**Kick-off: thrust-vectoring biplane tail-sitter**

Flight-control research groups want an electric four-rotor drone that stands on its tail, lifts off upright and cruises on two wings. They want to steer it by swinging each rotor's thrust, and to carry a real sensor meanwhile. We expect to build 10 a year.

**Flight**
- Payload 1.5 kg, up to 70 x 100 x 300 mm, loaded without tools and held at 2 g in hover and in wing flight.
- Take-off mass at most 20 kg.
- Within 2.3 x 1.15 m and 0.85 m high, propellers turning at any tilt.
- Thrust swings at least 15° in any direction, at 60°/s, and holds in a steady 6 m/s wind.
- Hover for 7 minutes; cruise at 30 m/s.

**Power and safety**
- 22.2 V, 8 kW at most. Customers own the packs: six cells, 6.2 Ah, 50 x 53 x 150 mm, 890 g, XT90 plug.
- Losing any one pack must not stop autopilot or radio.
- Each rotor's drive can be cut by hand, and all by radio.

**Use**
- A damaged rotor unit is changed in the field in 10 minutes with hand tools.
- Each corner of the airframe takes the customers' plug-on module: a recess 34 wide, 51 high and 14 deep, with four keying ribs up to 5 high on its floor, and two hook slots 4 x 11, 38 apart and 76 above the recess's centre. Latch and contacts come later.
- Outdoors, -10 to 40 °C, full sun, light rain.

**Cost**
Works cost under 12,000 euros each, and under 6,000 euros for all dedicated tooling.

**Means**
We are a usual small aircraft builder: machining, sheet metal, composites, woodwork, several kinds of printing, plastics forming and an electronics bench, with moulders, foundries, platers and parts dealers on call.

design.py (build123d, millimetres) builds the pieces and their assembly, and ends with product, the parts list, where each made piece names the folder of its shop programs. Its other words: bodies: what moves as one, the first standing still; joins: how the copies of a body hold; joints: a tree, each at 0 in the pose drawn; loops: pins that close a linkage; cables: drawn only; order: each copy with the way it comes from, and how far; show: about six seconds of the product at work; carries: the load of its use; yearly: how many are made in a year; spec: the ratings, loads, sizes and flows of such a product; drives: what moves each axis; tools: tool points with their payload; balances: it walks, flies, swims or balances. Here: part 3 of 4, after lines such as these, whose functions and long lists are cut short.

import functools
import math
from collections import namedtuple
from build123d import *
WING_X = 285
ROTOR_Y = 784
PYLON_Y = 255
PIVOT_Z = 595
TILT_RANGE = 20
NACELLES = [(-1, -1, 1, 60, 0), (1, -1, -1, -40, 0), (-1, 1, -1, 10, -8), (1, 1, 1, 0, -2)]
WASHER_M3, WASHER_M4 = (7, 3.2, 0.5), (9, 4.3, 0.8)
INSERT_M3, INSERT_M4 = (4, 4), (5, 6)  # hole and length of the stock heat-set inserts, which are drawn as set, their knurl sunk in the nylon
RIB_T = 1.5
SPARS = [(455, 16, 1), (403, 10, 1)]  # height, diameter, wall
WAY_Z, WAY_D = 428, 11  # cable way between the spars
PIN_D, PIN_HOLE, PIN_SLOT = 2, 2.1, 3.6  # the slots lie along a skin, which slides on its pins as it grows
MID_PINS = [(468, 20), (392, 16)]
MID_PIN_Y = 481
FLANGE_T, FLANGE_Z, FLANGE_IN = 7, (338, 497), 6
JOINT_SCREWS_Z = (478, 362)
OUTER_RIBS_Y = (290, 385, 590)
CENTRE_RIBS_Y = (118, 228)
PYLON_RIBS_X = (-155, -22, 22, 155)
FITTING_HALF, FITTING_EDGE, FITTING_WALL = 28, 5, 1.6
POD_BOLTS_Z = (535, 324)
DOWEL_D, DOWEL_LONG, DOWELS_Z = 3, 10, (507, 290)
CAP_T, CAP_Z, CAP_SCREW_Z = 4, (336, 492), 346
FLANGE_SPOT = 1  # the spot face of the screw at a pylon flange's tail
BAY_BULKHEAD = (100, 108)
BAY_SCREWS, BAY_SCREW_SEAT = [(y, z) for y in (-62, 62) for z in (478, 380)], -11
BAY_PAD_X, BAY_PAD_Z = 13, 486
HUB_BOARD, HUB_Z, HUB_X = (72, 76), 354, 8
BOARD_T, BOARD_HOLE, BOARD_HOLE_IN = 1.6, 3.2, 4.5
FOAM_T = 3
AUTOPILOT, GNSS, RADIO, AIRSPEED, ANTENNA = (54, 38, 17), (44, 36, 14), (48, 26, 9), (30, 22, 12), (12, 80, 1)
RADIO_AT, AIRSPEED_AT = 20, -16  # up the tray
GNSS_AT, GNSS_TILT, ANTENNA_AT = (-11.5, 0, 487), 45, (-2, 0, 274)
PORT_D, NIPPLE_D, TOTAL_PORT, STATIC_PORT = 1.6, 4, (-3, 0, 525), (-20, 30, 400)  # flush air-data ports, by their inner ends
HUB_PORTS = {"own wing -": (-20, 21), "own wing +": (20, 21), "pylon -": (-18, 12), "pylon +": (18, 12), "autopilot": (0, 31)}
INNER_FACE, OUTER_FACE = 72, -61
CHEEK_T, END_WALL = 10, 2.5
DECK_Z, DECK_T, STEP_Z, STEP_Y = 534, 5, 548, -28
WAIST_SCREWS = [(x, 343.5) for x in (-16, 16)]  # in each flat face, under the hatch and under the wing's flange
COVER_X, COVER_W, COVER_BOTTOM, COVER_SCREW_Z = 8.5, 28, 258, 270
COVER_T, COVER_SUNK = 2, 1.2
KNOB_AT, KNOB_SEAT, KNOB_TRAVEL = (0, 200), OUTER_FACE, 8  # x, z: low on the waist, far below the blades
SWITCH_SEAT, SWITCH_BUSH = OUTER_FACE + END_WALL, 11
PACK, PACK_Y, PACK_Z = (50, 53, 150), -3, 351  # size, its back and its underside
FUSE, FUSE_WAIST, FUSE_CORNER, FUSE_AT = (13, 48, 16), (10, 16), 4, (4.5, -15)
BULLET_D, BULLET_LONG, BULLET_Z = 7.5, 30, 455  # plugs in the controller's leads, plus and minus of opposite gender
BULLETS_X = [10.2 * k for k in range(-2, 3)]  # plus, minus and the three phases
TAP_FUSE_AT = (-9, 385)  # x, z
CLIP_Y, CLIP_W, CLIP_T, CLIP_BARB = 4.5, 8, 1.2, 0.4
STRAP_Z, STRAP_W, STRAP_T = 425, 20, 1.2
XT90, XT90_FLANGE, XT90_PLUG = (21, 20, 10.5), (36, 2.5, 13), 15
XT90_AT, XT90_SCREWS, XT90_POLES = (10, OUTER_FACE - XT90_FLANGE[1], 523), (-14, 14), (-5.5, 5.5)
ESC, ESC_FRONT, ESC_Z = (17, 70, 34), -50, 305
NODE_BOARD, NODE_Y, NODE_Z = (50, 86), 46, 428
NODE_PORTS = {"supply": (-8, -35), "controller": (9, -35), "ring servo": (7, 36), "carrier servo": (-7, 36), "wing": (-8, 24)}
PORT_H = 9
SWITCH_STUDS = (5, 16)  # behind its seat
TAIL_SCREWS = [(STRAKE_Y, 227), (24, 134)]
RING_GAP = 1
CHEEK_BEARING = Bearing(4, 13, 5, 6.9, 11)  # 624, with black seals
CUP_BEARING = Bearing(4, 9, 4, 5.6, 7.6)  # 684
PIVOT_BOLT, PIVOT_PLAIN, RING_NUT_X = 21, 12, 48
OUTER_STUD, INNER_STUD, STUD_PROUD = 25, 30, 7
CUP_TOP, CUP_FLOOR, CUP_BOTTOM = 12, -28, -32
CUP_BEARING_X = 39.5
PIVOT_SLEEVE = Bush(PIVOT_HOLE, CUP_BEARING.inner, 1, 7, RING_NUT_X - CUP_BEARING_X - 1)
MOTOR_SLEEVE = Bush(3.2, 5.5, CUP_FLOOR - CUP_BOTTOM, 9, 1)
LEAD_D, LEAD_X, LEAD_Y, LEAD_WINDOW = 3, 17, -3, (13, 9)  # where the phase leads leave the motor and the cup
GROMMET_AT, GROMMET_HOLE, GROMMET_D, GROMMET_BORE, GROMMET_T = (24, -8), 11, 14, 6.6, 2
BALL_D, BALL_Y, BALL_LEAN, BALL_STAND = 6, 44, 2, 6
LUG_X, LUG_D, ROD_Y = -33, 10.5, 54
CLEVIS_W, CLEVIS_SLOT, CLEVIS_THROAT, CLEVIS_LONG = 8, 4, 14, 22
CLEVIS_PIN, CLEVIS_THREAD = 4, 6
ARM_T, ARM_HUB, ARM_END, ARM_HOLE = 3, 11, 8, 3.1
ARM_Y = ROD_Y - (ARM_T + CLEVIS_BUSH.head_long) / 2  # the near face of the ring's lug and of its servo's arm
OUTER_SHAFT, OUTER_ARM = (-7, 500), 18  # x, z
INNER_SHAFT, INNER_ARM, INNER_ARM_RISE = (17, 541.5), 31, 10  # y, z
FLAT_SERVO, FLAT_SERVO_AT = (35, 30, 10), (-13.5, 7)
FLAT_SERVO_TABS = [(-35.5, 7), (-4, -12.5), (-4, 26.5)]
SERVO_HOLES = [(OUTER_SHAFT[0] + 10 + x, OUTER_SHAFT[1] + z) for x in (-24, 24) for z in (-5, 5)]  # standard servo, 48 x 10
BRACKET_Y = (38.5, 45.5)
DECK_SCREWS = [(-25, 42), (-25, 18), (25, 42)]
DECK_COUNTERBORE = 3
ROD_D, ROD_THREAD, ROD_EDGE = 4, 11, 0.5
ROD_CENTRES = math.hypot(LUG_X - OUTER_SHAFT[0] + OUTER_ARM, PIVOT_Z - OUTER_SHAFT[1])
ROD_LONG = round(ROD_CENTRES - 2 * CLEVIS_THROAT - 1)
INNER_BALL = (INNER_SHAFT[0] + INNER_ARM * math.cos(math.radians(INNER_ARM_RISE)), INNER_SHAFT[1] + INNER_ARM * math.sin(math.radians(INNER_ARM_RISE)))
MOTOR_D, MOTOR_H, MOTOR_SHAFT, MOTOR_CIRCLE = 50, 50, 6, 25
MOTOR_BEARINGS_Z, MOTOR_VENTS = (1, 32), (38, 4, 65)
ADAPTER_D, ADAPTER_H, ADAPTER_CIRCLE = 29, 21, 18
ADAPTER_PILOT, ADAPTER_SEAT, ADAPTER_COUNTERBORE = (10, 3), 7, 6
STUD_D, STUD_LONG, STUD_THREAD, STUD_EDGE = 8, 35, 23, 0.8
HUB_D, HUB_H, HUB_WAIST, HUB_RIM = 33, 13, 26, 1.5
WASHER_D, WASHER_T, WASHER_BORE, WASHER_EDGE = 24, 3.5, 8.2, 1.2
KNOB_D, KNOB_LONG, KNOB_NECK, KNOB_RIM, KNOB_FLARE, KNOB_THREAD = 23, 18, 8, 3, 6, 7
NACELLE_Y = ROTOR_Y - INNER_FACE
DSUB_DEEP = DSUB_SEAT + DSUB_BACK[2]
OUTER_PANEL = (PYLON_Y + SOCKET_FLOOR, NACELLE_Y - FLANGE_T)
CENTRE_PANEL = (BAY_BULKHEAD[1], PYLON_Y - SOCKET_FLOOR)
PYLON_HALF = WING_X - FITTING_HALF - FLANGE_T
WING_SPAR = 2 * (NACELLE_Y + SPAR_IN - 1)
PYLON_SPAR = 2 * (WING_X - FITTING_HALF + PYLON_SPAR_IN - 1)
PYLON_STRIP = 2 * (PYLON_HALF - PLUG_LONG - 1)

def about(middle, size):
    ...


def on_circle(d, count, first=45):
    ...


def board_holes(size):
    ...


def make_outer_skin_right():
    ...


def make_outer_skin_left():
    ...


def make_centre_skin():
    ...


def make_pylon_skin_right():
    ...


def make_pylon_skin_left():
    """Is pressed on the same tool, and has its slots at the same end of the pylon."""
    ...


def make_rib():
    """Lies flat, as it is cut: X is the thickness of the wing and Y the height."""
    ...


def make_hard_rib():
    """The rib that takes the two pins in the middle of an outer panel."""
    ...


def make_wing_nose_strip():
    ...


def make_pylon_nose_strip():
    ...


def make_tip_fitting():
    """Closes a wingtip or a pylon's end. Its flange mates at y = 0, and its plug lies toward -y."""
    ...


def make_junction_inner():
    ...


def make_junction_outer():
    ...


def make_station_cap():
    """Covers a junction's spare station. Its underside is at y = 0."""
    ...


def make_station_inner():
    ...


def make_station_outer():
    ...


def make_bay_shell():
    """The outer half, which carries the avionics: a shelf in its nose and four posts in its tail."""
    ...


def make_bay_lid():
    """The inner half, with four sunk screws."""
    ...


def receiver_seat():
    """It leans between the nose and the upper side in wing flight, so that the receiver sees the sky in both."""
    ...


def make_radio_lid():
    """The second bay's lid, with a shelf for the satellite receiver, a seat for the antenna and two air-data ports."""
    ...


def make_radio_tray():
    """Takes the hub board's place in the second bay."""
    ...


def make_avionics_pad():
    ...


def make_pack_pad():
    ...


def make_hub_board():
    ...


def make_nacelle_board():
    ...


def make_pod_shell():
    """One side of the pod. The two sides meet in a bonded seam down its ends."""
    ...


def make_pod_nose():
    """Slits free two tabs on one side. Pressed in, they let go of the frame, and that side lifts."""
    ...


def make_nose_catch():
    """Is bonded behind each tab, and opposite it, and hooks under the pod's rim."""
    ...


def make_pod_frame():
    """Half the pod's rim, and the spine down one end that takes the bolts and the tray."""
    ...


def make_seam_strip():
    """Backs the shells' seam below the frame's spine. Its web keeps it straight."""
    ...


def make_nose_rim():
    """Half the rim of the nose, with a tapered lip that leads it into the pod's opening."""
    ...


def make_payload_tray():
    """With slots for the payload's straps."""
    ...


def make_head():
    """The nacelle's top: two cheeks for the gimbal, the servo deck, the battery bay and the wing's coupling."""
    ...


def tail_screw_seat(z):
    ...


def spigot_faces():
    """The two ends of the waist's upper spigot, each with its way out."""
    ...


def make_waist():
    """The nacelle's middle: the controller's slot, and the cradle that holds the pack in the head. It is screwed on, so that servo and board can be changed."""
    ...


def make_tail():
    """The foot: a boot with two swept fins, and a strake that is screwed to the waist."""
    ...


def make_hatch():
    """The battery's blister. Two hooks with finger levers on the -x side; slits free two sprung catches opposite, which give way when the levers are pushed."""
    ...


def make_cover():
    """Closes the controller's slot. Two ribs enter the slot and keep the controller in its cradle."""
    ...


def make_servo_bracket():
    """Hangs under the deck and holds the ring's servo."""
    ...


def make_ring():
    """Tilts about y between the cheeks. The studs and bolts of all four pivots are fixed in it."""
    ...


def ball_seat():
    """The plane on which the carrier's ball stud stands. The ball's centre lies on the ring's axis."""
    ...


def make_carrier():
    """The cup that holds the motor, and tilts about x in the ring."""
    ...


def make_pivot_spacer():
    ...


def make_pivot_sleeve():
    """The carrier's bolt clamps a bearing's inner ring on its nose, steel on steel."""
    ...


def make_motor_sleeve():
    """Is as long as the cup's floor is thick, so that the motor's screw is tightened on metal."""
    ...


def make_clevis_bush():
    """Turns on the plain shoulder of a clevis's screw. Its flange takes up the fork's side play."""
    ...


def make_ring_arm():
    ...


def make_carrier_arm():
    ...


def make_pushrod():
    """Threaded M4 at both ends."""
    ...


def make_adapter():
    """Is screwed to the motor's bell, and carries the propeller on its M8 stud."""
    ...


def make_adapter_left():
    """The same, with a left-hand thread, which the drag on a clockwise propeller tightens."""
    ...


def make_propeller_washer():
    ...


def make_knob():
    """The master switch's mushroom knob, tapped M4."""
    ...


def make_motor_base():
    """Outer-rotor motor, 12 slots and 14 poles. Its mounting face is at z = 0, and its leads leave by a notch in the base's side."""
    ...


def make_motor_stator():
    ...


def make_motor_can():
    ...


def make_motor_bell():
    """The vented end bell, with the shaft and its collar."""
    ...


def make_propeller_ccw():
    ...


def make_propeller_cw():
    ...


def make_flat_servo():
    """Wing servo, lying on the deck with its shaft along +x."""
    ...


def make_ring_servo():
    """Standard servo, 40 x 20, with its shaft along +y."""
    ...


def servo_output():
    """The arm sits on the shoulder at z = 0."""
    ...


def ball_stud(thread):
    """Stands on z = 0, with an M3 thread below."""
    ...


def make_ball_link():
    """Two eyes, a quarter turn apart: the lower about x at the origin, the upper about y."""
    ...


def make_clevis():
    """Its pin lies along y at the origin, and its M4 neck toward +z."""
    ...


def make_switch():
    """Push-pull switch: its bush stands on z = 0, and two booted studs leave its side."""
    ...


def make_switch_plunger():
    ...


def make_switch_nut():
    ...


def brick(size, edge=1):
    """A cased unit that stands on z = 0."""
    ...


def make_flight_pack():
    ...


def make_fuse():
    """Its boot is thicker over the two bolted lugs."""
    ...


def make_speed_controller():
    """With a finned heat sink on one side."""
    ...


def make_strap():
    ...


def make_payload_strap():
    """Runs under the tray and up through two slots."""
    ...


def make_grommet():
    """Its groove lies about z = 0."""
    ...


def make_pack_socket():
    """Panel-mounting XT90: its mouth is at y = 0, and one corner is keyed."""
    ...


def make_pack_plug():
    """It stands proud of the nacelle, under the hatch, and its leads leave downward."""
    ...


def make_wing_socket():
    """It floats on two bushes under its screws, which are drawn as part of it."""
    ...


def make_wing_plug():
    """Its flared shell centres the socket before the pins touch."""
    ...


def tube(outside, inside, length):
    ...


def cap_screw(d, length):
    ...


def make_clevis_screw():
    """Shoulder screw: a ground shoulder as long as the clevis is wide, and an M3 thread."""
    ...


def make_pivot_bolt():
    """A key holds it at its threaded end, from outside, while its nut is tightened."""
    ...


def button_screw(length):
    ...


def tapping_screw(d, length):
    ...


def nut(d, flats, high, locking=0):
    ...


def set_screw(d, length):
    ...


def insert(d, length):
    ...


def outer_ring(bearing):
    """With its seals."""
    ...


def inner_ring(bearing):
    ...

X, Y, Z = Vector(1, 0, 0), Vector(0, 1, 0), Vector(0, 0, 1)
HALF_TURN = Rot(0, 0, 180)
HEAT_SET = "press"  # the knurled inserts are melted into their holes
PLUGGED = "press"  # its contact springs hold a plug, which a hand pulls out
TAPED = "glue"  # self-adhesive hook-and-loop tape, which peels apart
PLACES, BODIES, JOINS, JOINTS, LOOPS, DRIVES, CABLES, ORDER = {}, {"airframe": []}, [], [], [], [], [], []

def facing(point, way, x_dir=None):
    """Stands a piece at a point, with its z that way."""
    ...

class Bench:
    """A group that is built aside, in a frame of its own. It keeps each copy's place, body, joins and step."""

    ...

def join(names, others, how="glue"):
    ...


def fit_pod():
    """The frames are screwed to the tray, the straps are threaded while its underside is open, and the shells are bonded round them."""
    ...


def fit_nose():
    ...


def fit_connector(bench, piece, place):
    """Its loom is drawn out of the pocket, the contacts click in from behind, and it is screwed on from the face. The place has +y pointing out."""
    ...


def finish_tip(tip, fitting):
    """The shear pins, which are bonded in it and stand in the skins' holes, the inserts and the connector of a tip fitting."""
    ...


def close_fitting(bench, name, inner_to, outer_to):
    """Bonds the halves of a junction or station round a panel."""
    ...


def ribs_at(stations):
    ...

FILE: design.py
def fit_pylon(end):
    """Like a wing, it is bonded as an open frame and wired before its skins close it."""
    frame = Pos(0, end * PYLON_Y, 0) * (HALF_TURN if end > 0 else Pos())
    pylon = Bench(f"pylon {end:+}", frame * Rot(0, 0, 90))
    (main_z, _, _), (rear_z, _, _) = SPARS
    spars = [pylon.put("Pylon main spar", facing((0, -PYLON_SPAR / 2, main_z), Y))]
    ribs = [pylon.put("Rib", place, Y * PYLON_SPAR) for place in ribs_at(PYLON_RIBS_X)]
    spars.append(pylon.put("Pylon rear spar", facing((0, -PYLON_SPAR / 2, rear_z), Y), Y * PYLON_SPAR))
    join(ribs, spars)
    strip = pylon.put("Pylon nose strip", Pos(0, -PYLON_STRIP / 2, 0), Z * 20, to=ribs)
    tips = [Bench("pylon end", pylon.frame * turn * Pos(0, PYLON_HALF + FLANGE_T, 0), pylon.steps) for turn in (Pos(), HALF_TURN)]
    fittings = [tip.put("Tip fitting", Pos(), Y * 55, to=spars) for tip in tips]
    reach = PYLON_HALF + FLANGE_T - DSUB_DEEP
    pylon.cable(4, "grey", ((0, -reach, WAY_Z), Y), ((0, reach, WAY_Z), Y))
    skins = [pylon.put(f"Pylon skin {hand}", Pos(), way * 25, to=[strip, *ribs, *fittings]) for hand, way in (("right", X), ("left", -X))]
    join(*skins)
    for tip, fitting in zip(tips, fittings):
        finish_tip(tip, fitting)
    close_fitting(Bench("station", frame, pylon.steps), "Station", skins[:1], skins[1:])
    whole = Bench("", frame, ORDER)
    whole.take(pylon, -Y * 40)
    whole.drive_in("Pod bolt", [(0, 6 - FITTING_HALF, z) for z in POD_BOLTS_Z], -Y, 70)


def fit_avionics(wing, shell, flies):
    """One bay holds the autopilot and the hub board; the other the radio and its antenna, the satellite receiver and the airspeed sensor."""
    def on_wall(x, z):
        return facing((x, 0, z), -X, -Y)

    board = wing.put("Hub board" if flies else "Radio tray", on_wall(HUB_X, HUB_Z), -X * 30)
    top = HUB_X - (BOARD_T if flies else RIB_T)
    wing.drive_in("Tapping screw 2.9", [(top, y, HUB_Z + z) for y, z in board_holes(HUB_BOARD)], -X, 30)
    wing.drive_in("Insert M3", [(0, y, z) for y, z in BAY_SCREWS], -X, 10, to=shell, by=HEAT_SET)
    if flies:
        pad = wing.put("Avionics pad", on_wall(BAY_PAD_X, BAY_PAD_Z), -X * 30, to=shell)
        wing.put("Autopilot", on_wall(BAY_PAD_X - FOAM_T, BAY_PAD_Z), -X * 30, to=pad)
        wing.put("Bay lid", Pos(), -X * 50)
    else:
        wing.put("Radio", on_wall(top, HUB_Z + RADIO_AT), -X * 30, to=board, by=TAPED)
        wing.put("Airspeed sensor", on_wall(top, HUB_Z + AIRSPEED_AT), -X * 30, to=board, by=TAPED)
        cover = Bench("radio lid", wing.frame)
        lid = cover.put("Radio lid", Pos())
        cover.put("Satellite receiver", receiver_seat().location, X * 40, to=lid, by=TAPED)
        cover.put("Antenna", facing(ANTENNA_AT, X, Y), X * 10, to=lid)
        wing.take(cover, -X * 50)
    wing.drive_in("Bay screw", [(BAY_SCREW_SEAT, y, z) for y, z in BAY_SCREWS], -X, 35)


def wire_radio_bay(wing):
    """From the radio to its antenna and, on the bus, to the satellite receiver and the airspeed sensor; and the sensor's two tubes."""
    tray, radio_z, sensor_z = HUB_X - RIB_T, HUB_Z + RADIO_AT, HUB_Z + AIRSPEED_AT
    radio_x, radio_front, sensor_front = tray - RADIO[2] / 2, tray - RADIO[2], tray - AIRSPEED[2]
    antenna = Vector(ANTENNA_AT) + (ANTENNA[2], 0, ANTENNA[1] / 2)
    wing.cable(1.4, "black", ((radio_x, -21, radio_z - RADIO[1] / 2), -Z), ((radio_x, -21, sensor_z - 4), -Z), ((0, -10, antenna.Z + 10), (0, 1, -0.3)), (antenna, -Z))
    side = receiver_seat().from_local_coords((-GNSS[0] / 2, 0, GNSS[2] / 2))
    wing.cable(3, "black", ((radio_front, -12, radio_z), -X), ((-16, -14, radio_z + 18), Z), ((-14, -35, BAY_PAD_Z - 10), Z), (side, Y))
    wing.cable(2.5, "black", ((radio_x, 21, radio_z - RADIO[1] / 2), -Z), ((radio_x, 23, sensor_z + 8), -Z), ((radio_x, AIRSPEED[0] / 2, sensor_z), -Y))
    wing.cable(3, "white", (TOTAL_PORT, -Z), ((-3, 14, 511), (0, 1, -0.3)), ((-8, 30, 492), -Z), ((-14, 22, SPARS[0][0]), -Z), ((-17, 2, sensor_z + 12), -Z), ((sensor_front, 0, sensor_z), X))
    wing.cable(3, "white", (STATIC_PORT, X), ((-10, 28, radio_z + 15), -Z), ((-17, 10, sensor_z + 12), -Z), ((sensor_front, 8, sensor_z), X))


def wire_wing(wing, flies):
    """The wing's harness lies between its spars, and the pylons lie toward -x."""
    top, tip, plug = HUB_X - BOARD_T - PORT_H, NACELLE_Y - DSUB_DEEP, DSUB_DEEP - FITTING_HALF
    high, low, bay = WAY_Z + 2.2, WAY_Z - 2.2, BAY_BULKHEAD[0] - 8
    for end, mark in ((-1, "+"), (1, "-")):
        out = Y * end
        to_tip = [((0, end * (OUTER_RIBS_Y[0] - 5), high), out), ((0, end * (OUTER_RIBS_Y[1] - 5), WAY_Z), out), ((0, end * tip, WAY_Z), out)]
        to_pylon = [((0, end * bay, low), out), ((0, end * (PYLON_Y - 15), low), out), ((plug + 3, end * (PYLON_Y - 1), low), -X), ((plug, end * (PYLON_Y - 1), low), -X)]
        if flies:
            (y, z), (far_y, far_z) = HUB_PORTS["own wing " + mark], HUB_PORTS["pylon " + mark]
            wing.cable(3.5, "grey", ((top, -y, HUB_Z + z), -X), ((top - 13, -y, HUB_Z + z + 14), Z), ((top - 11, -y + end * 14, high - 6), (0, end, 1)), ((0, end * (bay - 12), high), out), *to_tip)
            wing.cable(3.5, "grey", ((top, -far_y, HUB_Z + far_z), -X), ((top - 13, -far_y + end * 10, HUB_Z + far_z + 10), (0, end, 1)), ((-12, end * 46, SPARS[1][0]), (0, end * 0.6, 1)), *to_pylon)
        else:
            wing.cable(3.5, "grey", ((plug, end * (PYLON_Y + 2), high), X), ((0, end * (PYLON_Y + 19), high), out), *to_tip)
            wing.cable(3, "grey", ((HUB_X - RIB_T - RADIO[2] / 2, end * RADIO[0] / 2, HUB_Z + RADIO_AT), out), ((-11, end * 45, SPARS[1][0] - 6), Z), *to_pylon)
    if flies:
        start, front = (top, 0, HUB_Z + HUB_PORTS["autopilot"][1]), BAY_PAD_X - FOAM_T - AUTOPILOT[2]
        wing.cable(3.5, "black", (start, -X), ((-18, 0, start[2] + 18), Z), ((-20, 0, BAY_PAD_Z - 26), Z), ((front, 0, BAY_PAD_Z - 10), X))
    else:
        wire_radio_bay(wing)


def frame_half_wing(half):
    """Threads the ribs of one half onto the main spar. They are bonded once the rear spar is in, while all is open."""
    ribs = [half.put("Rib", place, Y * WING_SPAR / 2) for place in ribs_at([*CENTRE_RIBS_Y, *[y for y in OUTER_RIBS_Y if y < MID_PIN_Y]])]
    ribs.append(half.put("Hard rib", Pos(0, MID_PIN_Y, 0), Y * WING_SPAR / 4))
    return ribs + half.put("Rib", ribs_at([y for y in OUTER_RIBS_Y if y > MID_PIN_Y]), Y * WING_SPAR / 4)


def close_half_wing(half, spars, ribs):
    """Tip fitting and nose strip complete the frame, the harness is laid in, and the skins go on from both sides. Gives the skins on +x and on -x."""
    tip = Bench("wingtip", half.frame * Pos(0, NACELLE_Y, 0), half.steps)
    fitting = tip.put("Tip fitting", Pos(), Y * 60, to=spars)
    strip = half.put("Wing nose strip", Pos(0, CENTRE_PANEL[0] + 1, 0), Z * 20, to=ribs)
    inner, outer = ribs[:len(CENTRE_RIBS_Y)], ribs[len(CENTRE_RIBS_Y):]
    centre = [half.put("Centre skin", Pos(0, sum(CENTRE_PANEL) / 2, 0) * turn, way * 25, to=[strip, *inner]) for turn, way in ((Pos(), X), (HALF_TURN, -X))]
    skins = [half.put(f"Outer skin {hand}", Pos(0, OUTER_PANEL[0], 0), way * 25, to=[strip, fitting, *outer]) for hand, way in (("right", X), ("left", -X))]
    join(*centre)
    join(*skins)
    for z, length in MID_PINS:
        half.put(f"Skin pin {length}", facing((-length / 2, MID_PIN_Y, z), X), X * 30, to=next(name for name in ribs if name.startswith("Hard rib")))
    finish_tip(tip, fitting)
    return list(zip(centre, skins))


def fit_wing(side):
    """Two spars run from tip to tip. The frame is bonded on them in the open; skins, junctions and fairing then close it from the sides."""
    frame = Pos(side * WING_X, 0, 0) * (HALF_TURN if side < 0 else Pos())
    wing, whole = Bench(f"wing {side:+}", frame), Bench("", frame, ORDER)
    halves = {1: Bench("half wing", frame, wing.steps), -1: Bench("half wing", frame * HALF_TURN, wing.steps)}
    (main_z, _, _), (rear_z, _, _) = SPARS
    spars, centres, junctions = [wing.put("Wing main spar", facing((0, -WING_SPAR / 2, main_z), Y))], [], []
    ribs = {end: frame_half_wing(half) for end, half in halves.items()}
    spars.append(wing.put("Wing rear spar", facing((0, -WING_SPAR / 2, rear_z), Y), Y * WING_SPAR))
    for end, half in halves.items():
        join(ribs[end], spars)
        outside, inside = close_half_wing(half, spars, ribs[end])[::end]
        centres.append(outside[0])
        seat = Bench("junction", frame * Pos(0, end * PYLON_Y, 0) * Rot(0, 0, 90), wing.steps)
        inner, outer = close_fitting(seat, "Junction", [*spars, *inside], [*spars, *outside])
        fit_connector(seat, "Wing plug", Pos(0, FITTING_HALF, WAY_Z))
        for piece, way in ((inner, Y), (outer, -Y)):
            seat.drive_in("Insert M3", [way * FITTING_HALF + Z * CAP_SCREW_Z], way, 10, to=piece, by=HEAT_SET)
        junctions.append(Bench("junction", seat.frame, ORDER))
    fit_avionics(wing, wing.put("Bay shell", Pos(), X * 50, to=spars + centres), side < 0)
    wire_wing(wing, side < 0)
    whole.take(wing, X * 40)
    for seat in junctions:
        seat.drive_in("Pylon screw", [(0, 6.5 - FITTING_HALF, z) for z in JOINT_SCREWS_Z], -Y, 65)
        seat.drive_in("Button screw 10", [(0, FITTING_HALF + FLANGE_T - FLANGE_SPOT, CAP_SCREW_Z)], Y, 11)
    junctions[1].put("Station cap", Pos(0, -FITTING_HALF, 0), -Y * 15)
    junctions[1].drive_in("Button screw 6", [(0, -FITTING_HALF - 2.5, CAP_SCREW_Z)], -Y, 12)


def ring_linkage(tilt):
    """The pushrod's lower and upper pins at that tilt of the ring."""
    shaft = Vector(OUTER_SHAFT[0], ROD_Y, OUTER_SHAFT[1])
    upper = (Pos(0, 0, PIVOT_Z) * Rot(0, tilt, 0) * Pos(LUG_X, ROD_Y, 0)).position
    apart = (upper - shaft).length
    angle = math.degrees(math.acos((OUTER_ARM**2 + apart**2 - ROD_CENTRES**2) / (2 * OUTER_ARM * apart)))
    return shaft, shaft + (upper - shaft).normalized().rotate(Axis.Y, -angle) * OUTER_ARM, upper


def fit_ring_servo(nacelle, n, tilt):
    """The ring's servo hangs under the deck, and its arm works the pushrod."""
    shaft, lower, upper = ring_linkage(tilt)
    arm, push, up = f"ring arm {n}", f"pushrod {n}", (upper - lower).normalized()
    seat = facing((shaft.X, ARM_Y, shaft.Z), Y, lower - shaft)
    crank, servo = Bench(f"ring crank {n}", nacelle.frame), Bench(f"ring servo {n}", nacelle.frame)
    lever = crank.put("Ring arm", seat, body=arm)
    crank.drive_in("Clevis bush", [(lower.X, ARM_Y + ARM_T, lower.Z)], Y, 10, body=arm, to=lever)
    fork = crank.put("Clevis", facing(lower, up, Y.cross(up)), up * 20, body=push)
    crank.drive_in("Clevis screw", [lower - Y * CLEVIS_W / 2], -Y, 20, body=push)
    crank.drive_in("Lock nut M3", [lower + Y * CLEVIS_W / 2], Y, 10, body=push)
    bracket = servo.put("Servo bracket", Pos())
    servo.drive_in("Insert M3", [(x, y, DECK_Z - DECK_T) for x, y in DECK_SCREWS], Z, 8, to=bracket, by=HEAT_SET)
    unit = [servo.copy("Ring servo"), servo.copy("Ring servo output", seat, arm)]
    servo.step(unit, -Y * 30)
    servo.drive_in("Tapping screw 2.9", [(x, BRACKET_Y[0] - 2.5, z) for x, z in SERVO_HOLES], -Y, 40)
    servo.take(crank, Y * 20)
    servo.screw_on_washer("Button screw 6", [(shaft.X, ARM_Y + ARM_T, shaft.Z)], Y, 12, body=arm)
    nacelle.take(servo, -Y * 19, -Z * 200)
    nacelle.drive_in("Deck screw", [(x, y, DECK_Z - DECK_COUNTERBORE) for x, y in DECK_SCREWS], Z, 15)
    # The rod is fixed in the lower clevis with strong thread lock. Its length is set above the deck, by half turns of the upper clevis, whose pin then locks it
    nacelle.put("Pushrod", facing((lower + upper - up * ROD_LONG) / 2, up), up * 80, body=push, to=fork)
    nacelle.put("Clevis", facing(upper, -up, Y.cross(up)), up * 30, body=push)
    nacelle.joint(arm, "hinge", "airframe", shaft, Y)
    nacelle.joint(push, "hinge", arm, lower, Y)
    LOOPS.append({"between": [push, f"ring {n}"], "at": nacelle.point(upper), "axis": nacelle.way(Y)})
    return unit, upper


def build_gimbal(nacelle, n, tilt):
    """Ring, carrier, ball link and motor are put together on the bench, where the motor's screws can be reached."""
    ring, carrier, rotor = f"ring {n}", f"carrier {n}", f"rotor {n}"
    gimbal = Bench(f"gimbal {n}", nacelle.frame * Pos(0, 0, PIVOT_Z) * Rot(0, tilt, 0))
    cup = Bench(f"cup {n}", gimbal.frame)
    hoop = gimbal.put("Ring", Pos(), body=ring)
    for face, way in ((OUTER_FACE, -Y), (INNER_FACE, Y)):
        gimbal.drive_in("Insert M4", [Y * face - way * (CHEEK_T + RING_GAP)], way, 10, body=ring, to=hoop, by=HEAT_SET)
    gimbal.drive_in("Clevis bush", [(LUG_X, ARM_Y + ARM_T, 0)], Y, 10, body=ring, to=hoop)
    shell = cup.put("Carrier", Pos(), body=carrier)
    for way in (-X, X):
        place = facing(way * (CUP_BEARING_X - CUP_BEARING.width), way)
        rings = [cup.copy("Carrier bearing outer ring", place, carrier), cup.copy("Carrier bearing inner ring", place, ring)]
        cup.step(rings, way * 10)
        join(rings[0], shell)
    seat, lower = ball_seat(), Vector(0, *INNER_BALL)
    cup.drive_in("Insert M3", [seat.origin], seat.z_dir, 8, body=carrier, to=shell, by=HEAT_SET)
    link = [cup.copy("Ball stud", seat.location, carrier), nacelle.copy("Ball stud long", facing(lower + X * BALL_STAND, -X), f"carrier arm {n}"),
            nacelle.copy("Ball link", facing(lower, Vector(0, BALL_Y, PIVOT_Z) - lower, X), f"link {n}")]
    cup.step(link, seat.z_dir * 15)
    gimbal.take(cup, -Z * 40)
    for way in (-X, X):
        gimbal.drive_in("Pivot sleeve", [way * (CUP_BEARING_X + PIVOT_SLEEVE.long)], way, 15, body=ring, to=hoop)
        gimbal.put("Pivot bolt", facing(way * (CUP_BEARING_X - CUP_BEARING.width), -way), -way * 35, Z * 20, body=ring)
        gimbal.drive_in("Washer M4", [way * RING_NUT_X], way, 15, body=ring)
        gimbal.drive_in("Lock nut M4", [way * (RING_NUT_X + WASHER_M4[2])], way, 15, body=ring)
    foot = Pos(0, 0, CUP_FLOOR)
    fixed = [gimbal.copy("Motor base", foot, carrier), gimbal.copy("Motor stator", foot, carrier)]
    fixed += [gimbal.copy("Motor bearing", foot * Pos(0, 0, z), carrier) for z in MOTOR_BEARINGS_Z]
    turning = [gimbal.copy("Motor bell", foot * Rot(0, 0, NACELLES[n - 1][3]), rotor), gimbal.copy("Motor can", foot, rotor)]
    gimbal.step(fixed + turning, Z * 50)
    gimbal.drive_in("Motor sleeve", [(x, y, CUP_BOTTOM) for x, y in on_circle(MOTOR_CIRCLE, 4, 20)], -Z, 10, body=carrier, to=shell)
    gimbal.drive_in("Button screw 10", [(x, y, CUP_BOTTOM - MOTOR_SLEEVE.head_long) for x, y in on_circle(MOTOR_CIRCLE, 4, 20)], -Z, 15, body=carrier)
    return gimbal, [fixed[0], turning[0]]


def fit_gimbal(nacelle, head, n, tilt):
    ring, carrier, arm, link = (f"{name} {n}" for name in ("ring", "carrier", "carrier arm", "link"))
    ring_servo, lug = fit_ring_servo(nacelle, n, tilt)
    shaft = Vector(BALL_STAND, *INNER_SHAFT)
    seat = facing(shaft, X, Vector(BALL_STAND, *INNER_BALL) - shaft)
    flat_servo = [nacelle.copy("Carrier servo"), nacelle.copy("Carrier servo output", seat, arm)]
    nacelle.step(flat_servo, Z * 80)
    nacelle.drive_in("Tapping screw 2.2", [(x, y, INNER_SHAFT[1] + 1) for x, y in FLAT_SERVO_TABS], Z, 12)
    nacelle.put("Grommet", Pos(*GROMMET_AT, DECK_Z - GROMMET_T / 2), Z * 15)
    gimbal, motor = build_gimbal(nacelle, n, tilt)
    nacelle.take(gimbal, Z * 75)
    for face, way, stud in ((OUTER_FACE, -Y, "Outer stud"), (INNER_FACE, Y, "Inner stud")):
        outside = Vector(0, face, PIVOT_Z)
        nacelle.drive_in("Pivot spacer", [outside - way * (CHEEK_T + RING_GAP)], way, 15, body=ring)
        place = facing(outside - way * CHEEK_BEARING.width, way)
        rings = [nacelle.copy("Cheek bearing outer ring", place), nacelle.copy("Cheek bearing inner ring", place, ring)]
        nacelle.step(rings, way * 10)
        join(rings[0], head)
        nacelle.drive_in(stud, [outside + way * STUD_PROUD], way, 35, body=ring)
        nacelle.drive_in("Lock nut M4", [outside], way, 12, body=ring)
    nacelle.drive_in("Clevis screw", [lug + Y * CLEVIS_W / 2], Y, 20, body=f"pushrod {n}")
    nacelle.put("Lock nut M3", facing(lug - Y * CLEVIS_W / 2, -Y), -Y * (CLEVIS_THREAD + 0.5), -X * 20, body=f"pushrod {n}")
    nacelle.put("Carrier arm", seat, X * 40, body=arm)
    nacelle.screw_on_washer("Button screw 6", [shaft + X * ARM_T], X, 35, body=arm)
    nacelle.drive_in("Lock nut M3", [Vector(BALL_STAND + ARM_T, *INNER_BALL)], X, 30, body=arm)
    nacelle.joint(ring, "hinge", "airframe", (0, 0, PIVOT_Z), Y, range=[-TILT_RANGE - tilt, TILT_RANGE - tilt])
    gimbal.joint(carrier, "hinge", ring, (0, 0, 0), X, range=[-TILT_RANGE, TILT_RANGE])
    gimbal.joint(f"rotor {n}", "hinge", carrier, (0, 0, 0), Z)
    nacelle.joint(arm, "hinge", "airframe", shaft, X)
    nacelle.joint(link, "ball", arm, (0, *INNER_BALL), Vector(0, BALL_Y, PIVOT_Z) - Vector(0, *INNER_BALL))
    LOOPS.append({"between": [link, carrier], "at": gimbal.point((0, BALL_Y, 0)), "type": "ball"})
    # The links gear the servos down, 1.8 to 1 at the ring and 1.4 (1.2 with both axes at full tilt) at the carrier, which bears the larger loads:
    # air across the rotor gives it 0.09 N m for each m/s, and 1.2 N m for the few seconds of a transition;
    # the rotor puts 0.4 to 0.5 N m on one axis for each 60 degrees a second of the other, or of the airframe
    DRIVES.extend([{"joint": ring, "by": ring_servo, "rated": 1.2, "peak": 3.6, "speed": 200},
                   {"joint": carrier, "by": flat_servo, "rated": 0.7, "peak": 2.1, "speed": 250},
                   {"joint": f"rotor {n}", "by": motor, "rated": 1.6, "peak": 2.1, "speed": 48000}])
    return gimbal

def fit_switch(lower, n):
    """The master switch goes into the empty waist from below, with its studs up."""
    knob, (x, z) = f"knob {n}", KNOB_AT
    seat = facing((x, SWITCH_SEAT, z), -Y, X)
    switch = [lower.copy("Switch", seat), lower.copy("Switch plunger", seat, knob)]
    lower.step(switch, Y * 26, -Z * 110)
    lower.drive_in("Switch nut", [(x, KNOB_SEAT, z)], -Y, 25)
    lower.drive_in("Knob", [(x, SWITCH_SEAT - 17, z)], -Y, 12, body=knob)
    lower.joint(knob, "slide", "airframe", (x, SWITCH_SEAT, z), -Y, range=[0, KNOB_TRAVEL], holds_by=switch)


def fit_power(nacelle, head):
    """Pack socket and main fuse, which go into the empty head. They are wired together on the bench, and go in and out through the hatch as one."""
    socket, fuse = nacelle.copy("Pack socket", Pos(XT90_AT)), nacelle.copy("Fuse")
    nacelle.step([socket, fuse], -Z * 20, -Y * 80)
    join(fuse, head, "snap")
    nacelle.drive_in("Tapping screw 2.9", [Vector(XT90_AT) + X * x for x in XT90_SCREWS], -Y, 15)


def fit_board(nacelle):
    fit_connector(nacelle, "Wing plug", Pos(0, INNER_FACE, WAY_Z))
    nacelle.put("Nacelle board", facing((0, NODE_Y, NODE_Z), -Y, X), -Y * 115)
    nacelle.drive_in("Tapping screw 2.9", [(x, NODE_Y - BOARD_T, NODE_Z + z) for x, z in board_holes(NODE_BOARD)], -Y, 120)


def clipped(x, z, end):
    """The upper or the lower end of a plug or fuse in its clip behind the pack, and the lead's way down."""
    return (x, CLIP_Y, z + end * BULLET_LONG / 2), -Z


def fit_waist(nacelle, n):
    lower = Bench(f"waist {n}", nacelle.frame)
    waist = lower.put("Waist", Pos())
    for y, way in spigot_faces():
        lower.drive_in("Insert M3", [(x, y, z) for x, z in WAIST_SCREWS], Y * way, 10, to=waist, by=HEAT_SET)
    lower.drive_in("Insert M3", [(COVER_X, OUTER_FACE + COVER_SUNK, COVER_SCREW_Z)], -Y, 10, to=waist, by=HEAT_SET)
    fit_switch(lower, n)
    lower.put("Speed controller", Pos(COVER_X, ESC_FRONT + ESC[1] / 2, ESC_Z), -Y * 90)
    lower.put("Cover", Pos(), -Y * 20)
    lower.drive_in("Button screw 6", [(COVER_X, OUTER_FACE + COVER_SUNK - COVER_T, COVER_SCREW_Z)], -Y, 12)
    lower.put("Pack pad", Pos(0, PACK_Y - PACK[1] / 2, PACK_Z - FOAM_T), -Y * 60, to=waist)
    lower.put("Tail", Pos(), -Z * 125)
    lower.drive_in("Tapping screw 2.9", [(tail_screw_seat(z), y, z) for y, z in TAIL_SCREWS], -X, 15)
    nacelle.take(lower, -Z * 145)
    for face, way in ((OUTER_FACE, -Y), (INNER_FACE, Y)):
        nacelle.drive_in("Button screw 10", [(x, face, z) for x, z in WAIST_SCREWS], way, 15)
    nacelle.put("Bullet plug", [Pos(clipped(x, BULLET_Z, -1)[0]) for x in BULLETS_X], -Y * 80, to=waist, by="snap")
    nacelle.put("Board fuse", Pos(clipped(*TAP_FUSE_AT, -1)[0]), -Y * 80, to=waist, by="snap")
    return waist


def wire_nacelle(nacelle, gimbal, n):
    top, ports = ESC_Z + ESC[2] / 2, {name: (x, NODE_Y - BOARD_T - PORT_H, NODE_Z + z) for name, (x, z) in NODE_PORTS.items()}
    (xt_x, xt_y, xt_z), front = XT90_AT, PACK_Y - PACK[1]
    (plus, minus), back, hood = (xt_x + x for x in XT90_POLES), xt_y + XT90[1], xt_y - XT90_PLUG + 5
    fed, switched = [(KNOB_AT[0], SWITCH_SEAT + y, KNOB_AT[1] + 16) for y in SWITCH_STUDS]
    fuse_in, fuse_out = about(FUSE_AT[1], FUSE[1])
    uppers, lowers = ([clipped(x, BULLET_Z, end) for x in BULLETS_X] for end in (1, -1))
    # Pack to plug, socket to fuse, fuse to its bullet plug, and the return
    for x, colour in ((plus, "red"), (minus, "black")):
        nacelle.cable(4, colour, ((x, front, xt_z - 50), -Y), ((x, hood, xt_z - 32), Z), ((x, hood, xt_z - XT90[2] / 2), Z))
    nacelle.cable(4, "red", ((plus, back, xt_z), Y), ((plus, fuse_in, xt_z), Y))
    nacelle.cable(4, "red", ((plus, fuse_out, xt_z), Y), ((-7, fuse_out + 12.5, xt_z - 4.5), (-5, 0, -2)), ((-18.5, fuse_out, xt_z - 9), (0, -1, -0.6)), ((-21, 3, 496), -Z), uppers[0])
    nacelle.cable(4, "black", ((minus, back, xt_z), Y), ((minus, -22, xt_z - 5), (0, 1, -0.3)), ((12, 0, 508), (-0.5, 1, -0.7)), ((-6, CLIP_Y + 1, 490), (-1, 0, -1.5)), uppers[1])
    # Plus runs down past the controller's fins to the switch, and back up to the controller
    nacelle.cable(4, "red", lowers[0], ((BULLETS_X[0], CLIP_Y, top + 28), -Z), ((-10, -24, top - 37), -Z), (fed, -Z))
    nacelle.cable(4, "red", (switched, Z), ((-12, -10, top - 37), Z), ((-6, 4, top + 17), X), ((3, 5, top), -Z))
    nacelle.cable(4, "black", lowers[1], ((8.5, 5, STRAP_Z - 25), -Z), ((8.5, 5, top), -Z))
    for k, (colour, (a, b)) in enumerate(zip(("red", "yellow", "black"), on_circle(GROMMET_BORE - LEAD_D - 0.1, 3, -120))):
        y, lane, (x, gripped) = LEAD_Y + (LEAD_D + 0.2) * (k - 1), 7 + 4 * k, (GROMMET_AT[0] + a, GROMMET_AT[1] + b)
        nacelle.cable(LEAD_D, colour, (gimbal, f"carrier {n}", (LEAD_X, y, CUP_FLOOR + 4), X), (gimbal, f"carrier {n}", (LEAD_X + 10, y, CUP_FLOOR + 4), X),
                      ((x + 16, y, DECK_Z + 24), -Z), ((x + 8, (y + gripped) / 2, DECK_Z + 13), (-3, -0.8, -1)), ((x, gripped, DECK_Z + GROMMET_T), -Z), ((x, gripped, DECK_Z - 2 * GROMMET_T), -Z),
                      ((x - 1, CLIP_Y + b, 504), -Z), uppers[2 + (1, 2, 0)[k]])
        nacelle.cable(LEAD_D, colour, lowers[2 + (1, 2, 0)[k]], ((14.5, lane, STRAP_Z - 35), -Z), ((14.5, lane, top), -Z))
    # Board: supply, through its fuse on a short 12 AWG stub; controller, both servos, and the wing's plug
    (x, y, z), fuse_top = ports["supply"], clipped(*TAP_FUSE_AT, 1)[0]
    nacelle.cable(3, "red", clipped(*TAP_FUSE_AT, -1), ((2, 11, top), -Z))
    nacelle.cable(1.8, "red", (fuse_top, Z), (Vector(fuse_top) + (0, 8, 8), Y), ((x - 2, y, z), Y))
    nacelle.cable(1.8, "black", ((x + 2, y, z), -Y), ((x + 2, y - 12, z - 14), -Z), ((6, 11, top + 14), -Z), ((6, 11, top), -Z))
    x, y, z = ports["controller"]
    nacelle.ribbon((ports["controller"], -Y), ((x, y - 12, z - 14), -Z), ((8, 17, top + 14), -Z), ((8, 17, top), -Z))
    x, y, z = ports["ring servo"]
    nacelle.ribbon((ports["ring servo"], -Y), ((x, y - 14, z + 13), Z), ((x, y - 14, OUTER_SHAFT[1] - 10), Z))
    x, y, z = ports["carrier servo"]
    nacelle.ribbon((ports["carrier servo"], -Y), ((x - 8, y - 12, z + 9), (-1, 0, 1)), ((-21, 26, 495), Z), ((-17, 30, DECK_Z - 10), Z), ((-17, 30, DECK_Z - 1), Z),
                   ((-17, FLAT_SERVO_AT[1] + FLAT_SERVO[1] / 2, INNER_SHAFT[1]), -Y))
    x, y, z = ports["wing"]
    nacelle.cable(2.5, "grey", (ports["wing"], -Y), (((x - 29) / 2, y - 13, (z + WAY_Z) / 2), (-1, 0, -1)), ((-29, NODE_Y - 5, WAY_Z), Y), ((-20, NODE_Y + 4, WAY_Z), X),
                  ((-9, NODE_Y + 4, WAY_Z), X), ((0, INNER_FACE - 13, WAY_Z), Y), ((0, INNER_FACE - DSUB_DEEP, WAY_Z), Y))


def fit_nacelle(n, side, end, hand, blades, tilt):
    frame = Pos(side * WING_X, end * ROTOR_Y, 0) * (HALF_TURN if end > 0 else Pos())
    nacelle, whole, rotor = Bench(f"nacelle {n}", frame), Bench("", frame, ORDER), f"rotor {n}"
    head = nacelle.put("Head", Pos())
    fit_power(nacelle, head)
    gimbal = fit_gimbal(nacelle, head, n, tilt)
    fit_board(nacelle)
    waist = fit_waist(nacelle, n)
    wire_nacelle(nacelle, gimbal, n)
    whole.take(nacelle, -Y * 50)
    whole.drive_in("Nacelle screw", [(0, INNER_FACE - 14, z) for z in JOINT_SCREWS_Z], -Y, 150)
    pack = whole.put("Flight pack", Pos(0, PACK_Y - PACK[1] / 2, PACK_Z), -Y * 70)
    # The strap closes on its own hooks and loops
    whole.put("Pack strap", Pos(0, 0, STRAP_Z), to=[pack, waist], by="tie", in_place="tied")
    whole.put("Pack plug", Pos(XT90_AT), -Y * 15, to=f"Pack socket-{n}", by=PLUGGED)
    whole.put("Hatch", Pos(), -Y * 40, to=head, by="snap")
    shaft = Bench("", gimbal.frame * Pos(0, 0, CUP_FLOOR + MOTOR_H) * Rot(0, 0, blades), ORDER)
    adapter, blade, hub_nut = ("Adapter", "Propeller CCW", "Propeller nut") if hand > 0 else ("Adapter left", "Propeller CW", "Propeller nut left")
    shaft.put(adapter, Pos(), Z * 10, body=rotor)
    shaft.drive_in("Adapter screw", [(x, y, ADAPTER_SEAT) for x, y in on_circle(ADAPTER_CIRCLE, 4)], Z, 30, body=rotor)
    for piece, z in ((blade, 0), ("Propeller washer", HUB_H), (hub_nut, HUB_H + WASHER_T)):
        shaft.put(piece, Pos(0, 0, ADAPTER_H + z), Z * 40, body=rotor)


def copies(piece, shape):
    return [place * shape for place in PLACES[piece]]


fit_pod()
for each in (-1, 1):
    fit_pylon(each)
for each in (-1, 1):
    fit_wing(each)
for number, each in enumerate(NACELLES, 1):
    fit_nacelle(number, *each)
fit_nose()


# ================================================================ what it is made of, and how it flies
WHITE, CARBON, BLACK, GOLD = "#eceadf plastic", "#1c1d1f plastic", "#1c1d1f paint", "brass"
MOTOR = "brushless outrunner motor 50 x 50, 400 rpm/V, 22.2 V 70 A, 90 A for 30 s"
RING_SERVO = "standard servo 40 x 20, steel gears 400:1, 8.2 V 2.5 A, 2 N m"
CARRIER_SERVO = "brushless wing servo 35 x 30 x 10, steel gears 400:1, 8.2 V 2.5 A, 1.5 N m"
BALL_LINK = "double ball link with two captive M3 ball studs"
SWITCH = "push-pull master switch 36 V 100 A, with detents and booted studs"


def made(folder, material, finish, **more):
    return {"folder": folder, "material": material, "finish": finish, **more}


def bought(name, finish, material, grams, **more):
    return {"bought": name, "finish": finish, "material": material, "grams": grams, **more}


def spar(section, length):
    _, d, wall = section
    return bought(f"carbon fibre tube {d} x {wall}, {length} long", CARBON, "carbon fibre", round(math.pi * (d - wall) * wall * length * 1.55e-3))


def male(d, pitch, start, end, at=(0, 0)):
    return {"male": True, "d": d, "pitch": pitch, "from": [*at, start], "to": [*at, end]}


def female(*thread):
    return male(*thread) | {"male": False}


def flying(turns, ring=(0, 0, 0, 0), carrier=(0, 0, 0, 0), seconds=0.8):
    move = {}
    for n, ((_, end, hand, _, tilt), about_y, about_x) in enumerate(zip(NACELLES, ring, carrier), 1):
        move |= {f"rotor {n}": hand * 360 * turns, f"ring {n}": -end * about_y - tilt, f"carrier {n}": -end * about_x}
    return {"move": move, "seconds": seconds, "steady": True}


if __name__ == "__main__":
    assembly = Compound(children=[
        *copies("Outer skin right", make_outer_skin_right()),  # Outer skin right
        *copies("Outer skin left", make_outer_skin_left()),  # Outer skin left
        *copies("Centre skin", make_centre_skin()),  # Centre skin
        *copies("Pylon skin right", make_pylon_skin_right()),  # Pylon skin right
        *copies("Pylon skin left", make_pylon_skin_left()),  # Pylon skin left
        *copies("Rib", make_rib()),  # Rib
        *copies("Hard rib", make_hard_rib()),  # Hard rib
        *copies("Wing nose strip", make_wing_nose_strip()),  # Wing nose strip
        *copies("Pylon nose strip", make_pylon_nose_strip()),  # Pylon nose strip
        *copies("Tip fitting", make_tip_fitting()),  # Tip fitting
        *copies("Junction inner", make_junction_inner()),  # Junction inner
        *copies("Junction outer", make_junction_outer()),  # Junction outer
        *copies("Station cap", make_station_cap()),  # Station cap
        *copies("Station inner", make_station_inner()),  # Station inner
        *copies("Station outer", make_station_outer()),  # Station outer
        *copies("Bay shell", make_bay_shell()),  # Bay shell
        *copies("Bay lid", make_bay_lid()),  # Bay lid
        *copies("Radio lid", make_radio_lid()),  # Radio lid
        *copies("Radio tray", make_radio_tray()),  # Radio tray
        *copies("Avionics pad", make_avionics_pad()),  # Avionics pad
        *copies("Hub board", make_hub_board()),  # Hub board
        *copies("Pod shell", make_pod_shell()),  # Pod shell
        *copies("Pod nose", make_pod_nose()),  # Pod nose
        *copies("Pod frame", make_pod_frame()),  # Pod frame
        *copies("Seam strip", make_seam_strip()),  # Seam strip
        *copies("Nose rim", make_nose_rim()),  # Nose rim
        *copies("Nose catch", make_nose_catch()),  # Nose catch
        *copies("Payload tray", make_payload_tray()),  # Payload tray
        *copies("Head", make_head()),  # Head
        *copies("Waist", make_waist()),  # Waist
        *copies("Tail", make_tail()),  # Tail
        *copies("Hatch", make_hatch()),  # Hatch
        *copies("Cover", make_cover()),  # Cover
        *copies("Servo bracket", make_servo_bracket()),  # Servo bracket
        *copies("Pack pad", make_pack_pad()),  # Pack pad
        *copies("Nacelle board", make_nacelle_board()),  # Nacelle board
        *copies("Ring", make_ring()),  # Ring
        *copies("Carrier", make_carrier()),  # Carrier
        *copies("Pivot spacer", make_pivot_spacer()),  # Pivot spacer
        *copies("Pivot sleeve", make_pivot_sleeve()),  # Pivot sleeve
        *copies("Motor sleeve", make_motor_sleeve()),  # Motor sleeve
        *copies("Clevis bush", make_clevis_bush()),  # Clevis bush
        *copies("Ring arm", make_ring_arm()),  # Ring arm
        *copies("Carrier arm", make_carrier_arm()),  # Carrier arm
        *copies("Pushrod", make_pushrod()),  # Pushrod
        *copies("Adapter", make_adapter()),  # Adapter
        *copies("Adapter left", make_adapter_left()),  # Adapter left
        *copies("Propeller washer", make_propeller_washer()),  # Propeller washer
        *copies("Knob", make_knob()),  # Knob
        *copies("Wing main spar", tube(SPARS[0][1], SPARS[0][1] - 2 * SPARS[0][2], WING_SPAR)),  # Wing main spar
        *copies("Wing rear spar", tube(SPARS[1][1], SPARS[1][1] - 2 * SPARS[1][2], WING_SPAR)),  # Wing rear spar
        *copies("Pylon main spar", tube(SPARS[0][1], SPARS[0][1] - 2 * SPARS[0][2], PYLON_SPAR)),  # Pylon main spar
        *copies("Pylon rear spar", tube(SPARS[1][1], SPARS[1][1] - 2 * SPARS[1][2], PYLON_SPAR)),  # Pylon rear spar
        *copies("Motor base", make_motor_base()),  # Motor base
        *copies("Motor stator", make_motor_stator()),  # Motor stator
        *copies("Motor bearing", tube(13, MOTOR_SHAFT + 0.04, 5)),  # Motor bearing
        *copies("Motor can", make_motor_can()),  # Motor can
        *copies("Motor bell", make_motor_bell()),  # Motor bell
        *copies("Propeller CCW", make_propeller_ccw()),  # Propeller CCW
        *copies("Propeller CW", make_propeller_cw()),  # Propeller CW
        *copies("Ring servo", make_ring_servo()),  # Ring servo
        *copies("Ring servo output", servo_output()),  # Ring servo output
        *copies("Carrier servo", make_flat_servo()),  # Carrier servo
        *copies("Carrier servo output", servo_output()),  # Carrier servo output
        *copies("Ball link", make_ball_link()),  # Ball link
        *copies("Ball stud", ball_stud(5.5)),  # Ball stud
        *copies("Ball stud long", ball_stud(8)),  # Ball stud long
        *copies("Clevis", make_clevis()),  # Clevis
        *copies("Switch", make_switch()),  # Switch
        *copies("Switch plunger", make_switch_plunger()),  # Switch plunger
        *copies("Switch nut", make_switch_nut()),  # Switch nut
        *copies("Speed controller", make_speed_controller()),  # Speed controller
        *copies("Flight pack", make_flight_pack()),  # Flight pack
        *copies("Pack strap", make_strap()),  # Pack strap
        *copies("Payload strap", make_payload_strap()),  # Payload strap
        *copies("Fuse", make_fuse()),  # Fuse
        *copies("Board fuse", tube(BULLET_D, 0, BULLET_LONG)),  # Board fuse
        *copies("Bullet plug", tube(BULLET_D, 0, BULLET_LONG)),  # Bullet plug
        *copies("Grommet", make_grommet()),  # Grommet
        *copies("Pack socket", make_pack_socket()),  # Pack socket
        *copies("Pack plug", make_pack_plug()),  # Pack plug
        *copies("Wing socket", make_wing_socket()),  # Wing socket
        *copies("Wing plug", make_wing_plug()),  # Wing plug
        *copies("Autopilot", brick(AUTOPILOT, 3)),  # Autopilot
        *copies("Satellite receiver", brick(GNSS, 8)),  # Satellite receiver
        *copies("Radio", brick(RADIO, 2)),  # Radio
        *copies("Antenna", brick(ANTENNA)),  # Antenna
        *copies("Airspeed sensor", brick(AIRSPEED, 2)),  # Airspeed sensor
        *copies("Carrier bearing outer ring", outer_ring(CUP_BEARING)),  # Carrier bearing outer ring
        *copies("Carrier bearing inner ring", inner_ring(CUP_BEARING)),  # Carrier bearing inner ring
        *copies("Cheek bearing outer ring", outer_ring(CHEEK_BEARING)),  # Cheek bearing outer ring
        *copies("Cheek bearing inner ring", inner_ring(CHEEK_BEARING)),  # Cheek bearing inner ring
        *copies("Insert M3", insert(3, INSERT_M3[1])),  # Insert M3
        *copies("Insert M4", insert(4, INSERT_M4[1])),  # Insert M4
        *copies("Pod bolt", cap_screw(4, 60)),  # Pod bolt
        *copies("Pylon screw", cap_screw(4, 55)),  # Pylon screw
        *copies("Nacelle screw", cap_screw(4, 20)),  # Nacelle screw
        *copies("Pivot bolt", make_pivot_bolt()),  # Pivot bolt
        *copies("Outer stud", set_screw(4, OUTER_STUD)),  # Outer stud
        *copies("Inner stud", set_screw(4, INNER_STUD)),  # Inner stud
        *copies("Bay screw", cap_screw(3, 16)),  # Bay screw
        *copies("Deck screw", cap_screw(3, 6)),  # Deck screw
        *copies("Adapter screw", cap_screw(3, 12)),  # Adapter screw
        *copies("Clevis screw", make_clevis_screw()),  # Clevis screw
        *copies("Button screw 10", button_screw(10)),  # Button screw 10
        *copies("Button screw 6", button_screw(6)),  # Button screw 6
        *copies("Tapping screw 2.9", tapping_screw(2.9, 9.5)),  # Tapping screw 2.9
        *copies("Tapping screw 2.9 long", tapping_screw(2.9, 13)),  # Tapping screw 2.9 long
        *copies("Tapping screw 2.2", tapping_screw(2.2, 6.5)),  # Tapping screw 2.2
        *copies("Lock nut M4", nut(4, 7, 3.2, 5)),  # Lock nut M4
        *copies("Lock nut M3", nut(3, 5.5, 2.4, 4)),  # Lock nut M3
        *copies("Washer M3", tube(*WASHER_M3)),  # Washer M3
        *copies("Washer M4", tube(*WASHER_M4)),  # Washer M4
        *copies("Propeller nut", nut(STUD_D, 13, 6.8)),  # Propeller nut
        *copies("Propeller nut left", nut(STUD_D, 13, 6.8)),  # Propeller nut left
        *copies("Dowel", tube(DOWEL_D, 0, DOWEL_LONG)),  # Dowel
        *copies("Skin pin 10", tube(PIN_D, 0, 10)),  # Skin pin 10
        *copies("Skin pin 16", tube(PIN_D, 0, 16)),  # Skin pin 16
        *copies("Skin pin 18", tube(PIN_D, 0, 18)),  # Skin pin 18
        *copies("Skin pin 20", tube(PIN_D, 0, 20)),  # Skin pin 20
        *copies("Skin pin 22", tube(PIN_D, 0, 22)),  # Skin pin 22
    ])

product = {
    "name": "Thrust-vectoring biplane tail-sitter",
    "yearly": 10,
    "pieces": {
        "Outer skin right": made("outer_skin_right", "aluminium 5052-H32", BLACK),
        "Outer skin left": made("outer_skin_left", "aluminium 5052-H32", BLACK),
        "Centre skin": made("centre_skin", "aluminium 5052-H32", BLACK),
        "Pylon skin right": made("pylon_skin_right", "aluminium 5052-H32", BLACK),
        "Pylon skin left": made("pylon_skin_left", "aluminium 5052-H32", BLACK),
        "Rib": made("rib", "plywood", "plywood"),
        "Hard rib": made("hard_rib", "PA12", WHITE),
        "Wing nose strip": made("wing_nose_strip", "spruce", "spruce"),
        "Pylon nose strip": made("pylon_nose_strip", "spruce", "spruce"),
        "Tip fitting": made("tip_fitting", "PA12", WHITE),
        "Junction inner": made("junction_inner", "PA12", WHITE),
        "Junction outer": made("junction_outer", "PA12", WHITE),
        "Station cap": made("station_cap", "PA12", WHITE),
        "Station inner": made("station_inner", "PA12", WHITE),
        "Station outer": made("station_outer", "PA12", WHITE),
        "Bay shell": made("bay_shell", "PA12", WHITE),
        "Bay lid": made("bay_lid", "PA12", WHITE),
        "Radio lid": made("radio_lid", "PA12", WHITE),
        "Radio tray": made("radio_tray", "plywood", "plywood"),
        "Avionics pad": made("avionics_pad", "foam", "black foam"),
        "Hub board": made("hub_board", "FR4", "green plastic"),
        "Pod shell": made("pod_shell", "ABS", WHITE),
        "Pod nose": made("pod_nose", "ABS", WHITE),
        "Pod frame": made("pod_frame", "PA12", WHITE),
        "Seam strip": made("seam_strip", "PA12", WHITE),
        "Nose rim": made("nose_rim", "PA12", WHITE),
        "Nose catch": made("nose_catch", "PA12", WHITE),
        "Payload tray": made("payload_tray", "plywood", "plywood"),
        "Head": made("head", "PA12", WHITE),
        "Waist": made("waist", "PA12", WHITE),
        "Tail": made("tail", "PA12", WHITE),
        "Hatch": made("hatch", "PA12", WHITE),
        "Cover": made("cover", "PA12", WHITE),
        "Servo bracket": made("servo_bracket", "PA12", WHITE),
        "Pack pad": made("pack_pad", "foam", "black foam"),
        "Nacelle board": made("nacelle_board", "FR4", "green plastic"),
        "Ring": made("ring", "PA12", WHITE),
        "Carrier": made("carrier", "PA12", WHITE),
        "Pivot spacer": made("pivot_spacer", "aluminium 6061-T6", "aluminium"),
        "Pivot sleeve": made("pivot_sleeve", "stainless steel 303", "stainless steel"),
        "Motor sleeve": made("motor_sleeve", "aluminium 6061-T6", "aluminium"),
        "Clevis bush": made("clevis_bush", "phosphor bronze", "bronze"),
        "Ring arm": made("ring_arm", "aluminium 6061-T6", "aluminium"),
        "Carrier arm": made("carrier_arm", "aluminium 6061-T6", "aluminium"),
        "Pushrod": made("pushrod", "stainless steel 303", "stainless steel", threads=[male(ROD_D, 0.7, 0, ROD_THREAD), male(ROD_D, 0.7, ROD_LONG, ROD_LONG - ROD_THREAD)]),
        "Adapter": made("adapter", "aluminium 7075-T6", "#141416 anodised", threads=[male(STUD_D, 1.25, ADAPTER_H + STUD_LONG, ADAPTER_H + STUD_LONG - STUD_THREAD)]),
        "Adapter left": made("adapter_left", "aluminium 7075-T6", "#141416 anodised", threads=[male(STUD_D, 1.25, ADAPTER_H + STUD_LONG, ADAPTER_H + STUD_LONG - STUD_THREAD) | {"left": True}]),
        "Propeller washer": made("propeller_washer", "aluminium 6061-T6", "aluminium"),
        "Knob": made("knob", "brass C360", "chrome", threads=[female(4, 0.7, 0, KNOB_THREAD)]),
        "Wing main spar": spar(SPARS[0], WING_SPAR),
        "Wing rear spar": spar(SPARS[1], WING_SPAR),
        "Pylon main spar": spar(SPARS[0], PYLON_SPAR),
        "Pylon rear spar": spar(SPARS[1], PYLON_SPAR),
        "Motor base": bought(MOTOR, GOLD, "aluminium", 42, threads=[female(3, 0.5, 0, 7, at) for at in on_circle(MOTOR_CIRCLE, 4, 20)]),
        "Motor stator": bought(MOTOR, "copper", "copper", 128),
        "Motor bearing": bought(MOTOR, "steel", "steel", 3),
        "Motor can": bought(MOTOR, "blackened steel", "steel", 84),
        "Motor bell": bought(MOTOR, GOLD, "aluminium", 30, threads=[female(3, 0.5, MOTOR_H, MOTOR_H - 6, at) for at in on_circle(ADAPTER_CIRCLE, 4)]),
        "Propeller CCW": bought("electric propeller 18 x 10 inch, anticlockwise", "#c4c6c6 plastic", "PA6-GF30", 72),
        "Propeller CW": bought("electric propeller 18 x 10 inch, clockwise", "#c4c6c6 plastic", "PA6-GF30", 72),
        "Ring servo": bought(RING_SERVO, "#8c1c1c plastic", "PA6-GF30", 56),
        "Ring servo output": bought(RING_SERVO, "steel", "steel", 2, threads=[female(3, 0.5, ARM_T - 0.2, -4.5)]),
        "Carrier servo": bought(CARRIER_SERVO, "aluminium", "aluminium", 26),
        "Carrier servo output": bought(CARRIER_SERVO, "steel", "steel", 2, threads=[female(3, 0.5, ARM_T - 0.2, -4.5)]),
        "Ball link": bought(BALL_LINK, "black plastic", "PA6-GF30", 2),
        "Ball stud": bought(BALL_LINK, "steel", "steel", 1.5, threads=[male(3, 0.5, -5.5, 0)]),
        "Ball stud long": bought(BALL_LINK, "steel", "steel", 1.6, threads=[male(3, 0.5, -8, 0)]),
        "Clevis": bought("aluminium clevis M4, for a 4 mm pin", "aluminium", "aluminium", 3, threads=[female(ROD_D, 0.7, CLEVIS_LONG, CLEVIS_THROAT)]),
        "Switch": bought(SWITCH, "zinc steel", "zinc", 45, threads=[male(SWITCH_BUSH, 0.75, 13, 0)]),
        "Switch plunger": bought(SWITCH, "chrome", "brass", 5, threads=[male(4, 0.7, 22, 17)]),
        "Switch nut": bought("knurled panel nut M11x0.75", "chrome", "brass", 2, threads=[female(SWITCH_BUSH, 0.75, 0, 2.5)]),
        "Speed controller": bought("brushless speed controller 6S 100 A, with heat sink, settable current limit, current telemetry and cut-off on loss of signal", "#a01818 paint", "aluminium", 85),
        "Flight pack": bought("lithium polymer battery pack 6S 22.2 V 6.2 Ah 30C, with protection board, thermistor and pull tab", "#24408c plastic", "PVC", 890),
        "Pack strap": bought("hook-and-loop battery strap 20 x 300", "black fabric", "fabric", 6, flexible=True),
        "Payload strap": bought("hook-and-loop strap 25 x 500", "black fabric", "fabric", 10, flexible=True),
        "Fuse": bought("MIDI strip fuse 32 V 100 A, with ring lugs in an insulating boot", "black plastic", "PVC", 22),
        "Board fuse": bought("in-line cartridge fuse 32 V 5 A, in a heat-shrink sleeve", "red plastic", "PVC", 3),
        "Bullet plug": bought("5.5 mm gold bullet plug and socket 120 A, in heat-shrink sleeves", "black plastic", "brass", 4),
        "Grommet": bought("rubber grommet for an 11 mm hole in a 2 mm wall, bore 6.6", "black rubber", "rubber EPDM", 0.6),
        "Pack socket": bought("XT90 panel socket 90 A", "yellow plastic", "PA6", 9),
        "Pack plug": bought("XT90 plug 90 A, with a right-angle hood", "yellow plastic", "PA6", 8),
        "Wing socket": bought("DE-9 blind-mate connector 5 A, socket on float bushes, gold crimp contacts", "zinc steel", "steel", 7),
        "Wing plug": bought("DE-9 blind-mate connector 5 A, plug with a flared shell, gold crimp contacts", "zinc steel", "steel", 7),
        "Autopilot": bought("autopilot 5 V 2.5 W, with gyroscopes, accelerometers, barometer and 14 servo outputs", "black plastic", "ABS", 42),
        "Satellite receiver": bought("satellite receiver and compass on CAN, 5 V 0.7 W", "black plastic", "ABS", 36),
        "Radio": bought("telemetry and control radio on CAN, 7 to 28 V 3 W, with a 5 V output", "aluminium", "aluminium", 22),
        "Antenna": bought("self-adhesive dipole antenna 868 to 928 MHz, with its coaxial lead", "black plastic", "PET", 3),
        "Airspeed sensor": bought("differential-pressure airspeed sensor on CAN, 5 V 0.3 W, with two silicone tubes", "black plastic", "ABS", 14),
        "Carrier bearing outer ring": {"bought": "BEARING 684"},
        "Carrier bearing inner ring": {"bought": "BEARING 684"},
        "Cheek bearing outer ring": {"bought": "BEARING 624", "finish": "blackened steel"},
        "Cheek bearing inner ring": {"bought": "BEARING 624"},
        "Insert M3": {"bought": "INSERT M3x4"},
        "Insert M4": {"bought": "INSERT M4x6"},
        "Pod bolt": {"bought": "ISO4762 M4x60", "finish": "blackened steel"},
        "Pylon screw": {"bought": "ISO4762 M4x55", "finish": "blackened steel"},
        "Nacelle screw": {"bought": "ISO4762 M4x20"},
        "Pivot bolt": bought("aircraft pin bolt M4 x 21, plain shank, with a hexagon recess in its threaded end", "copper", "steel", 2.5, threads=[male(4, 0.7, -PIVOT_BOLT, -PIVOT_PLAIN)]),
        "Outer stud": {"bought": "ISO4026 M4x25", "finish": "copper"},
        "Inner stud": {"bought": "ISO4026 M4x30", "finish": "copper"},
        "Bay screw": {"bought": "ISO4762 M3x16"},
        "Deck screw": {"bought": "ISO4762 M3x6", "finish": "blackened steel"},
        "Adapter screw": {"bought": "ISO4762 M3x12"},
        "Clevis screw": bought("shoulder screw 4 x 8, M3", "blackened steel", "steel", 2, threads=[male(3, 0.5, -CLEVIS_W - CLEVIS_THREAD, -CLEVIS_W)]),
        "Button screw 10": {"bought": "ISO7380 M3x10"},
        "Button screw 6": {"bought": "ISO7380 M3x6"},
        "Tapping screw 2.9": {"bought": "TAPPING 2.9x9.5"},
        "Tapping screw 2.9 long": {"bought": "TAPPING 2.9x13"},
        "Tapping screw 2.2": {"bought": "TAPPING 2.2x6.5"},
        "Lock nut M4": {"bought": "ISO10511 M4", "finish": "blackened steel"},
        "Lock nut M3": {"bought": "ISO10511 M3"},
        "Washer M3": {"bought": "ISO7089 M3"},
        "Washer M4": {"bought": "ISO7089 M4", "finish": "blackened steel"},
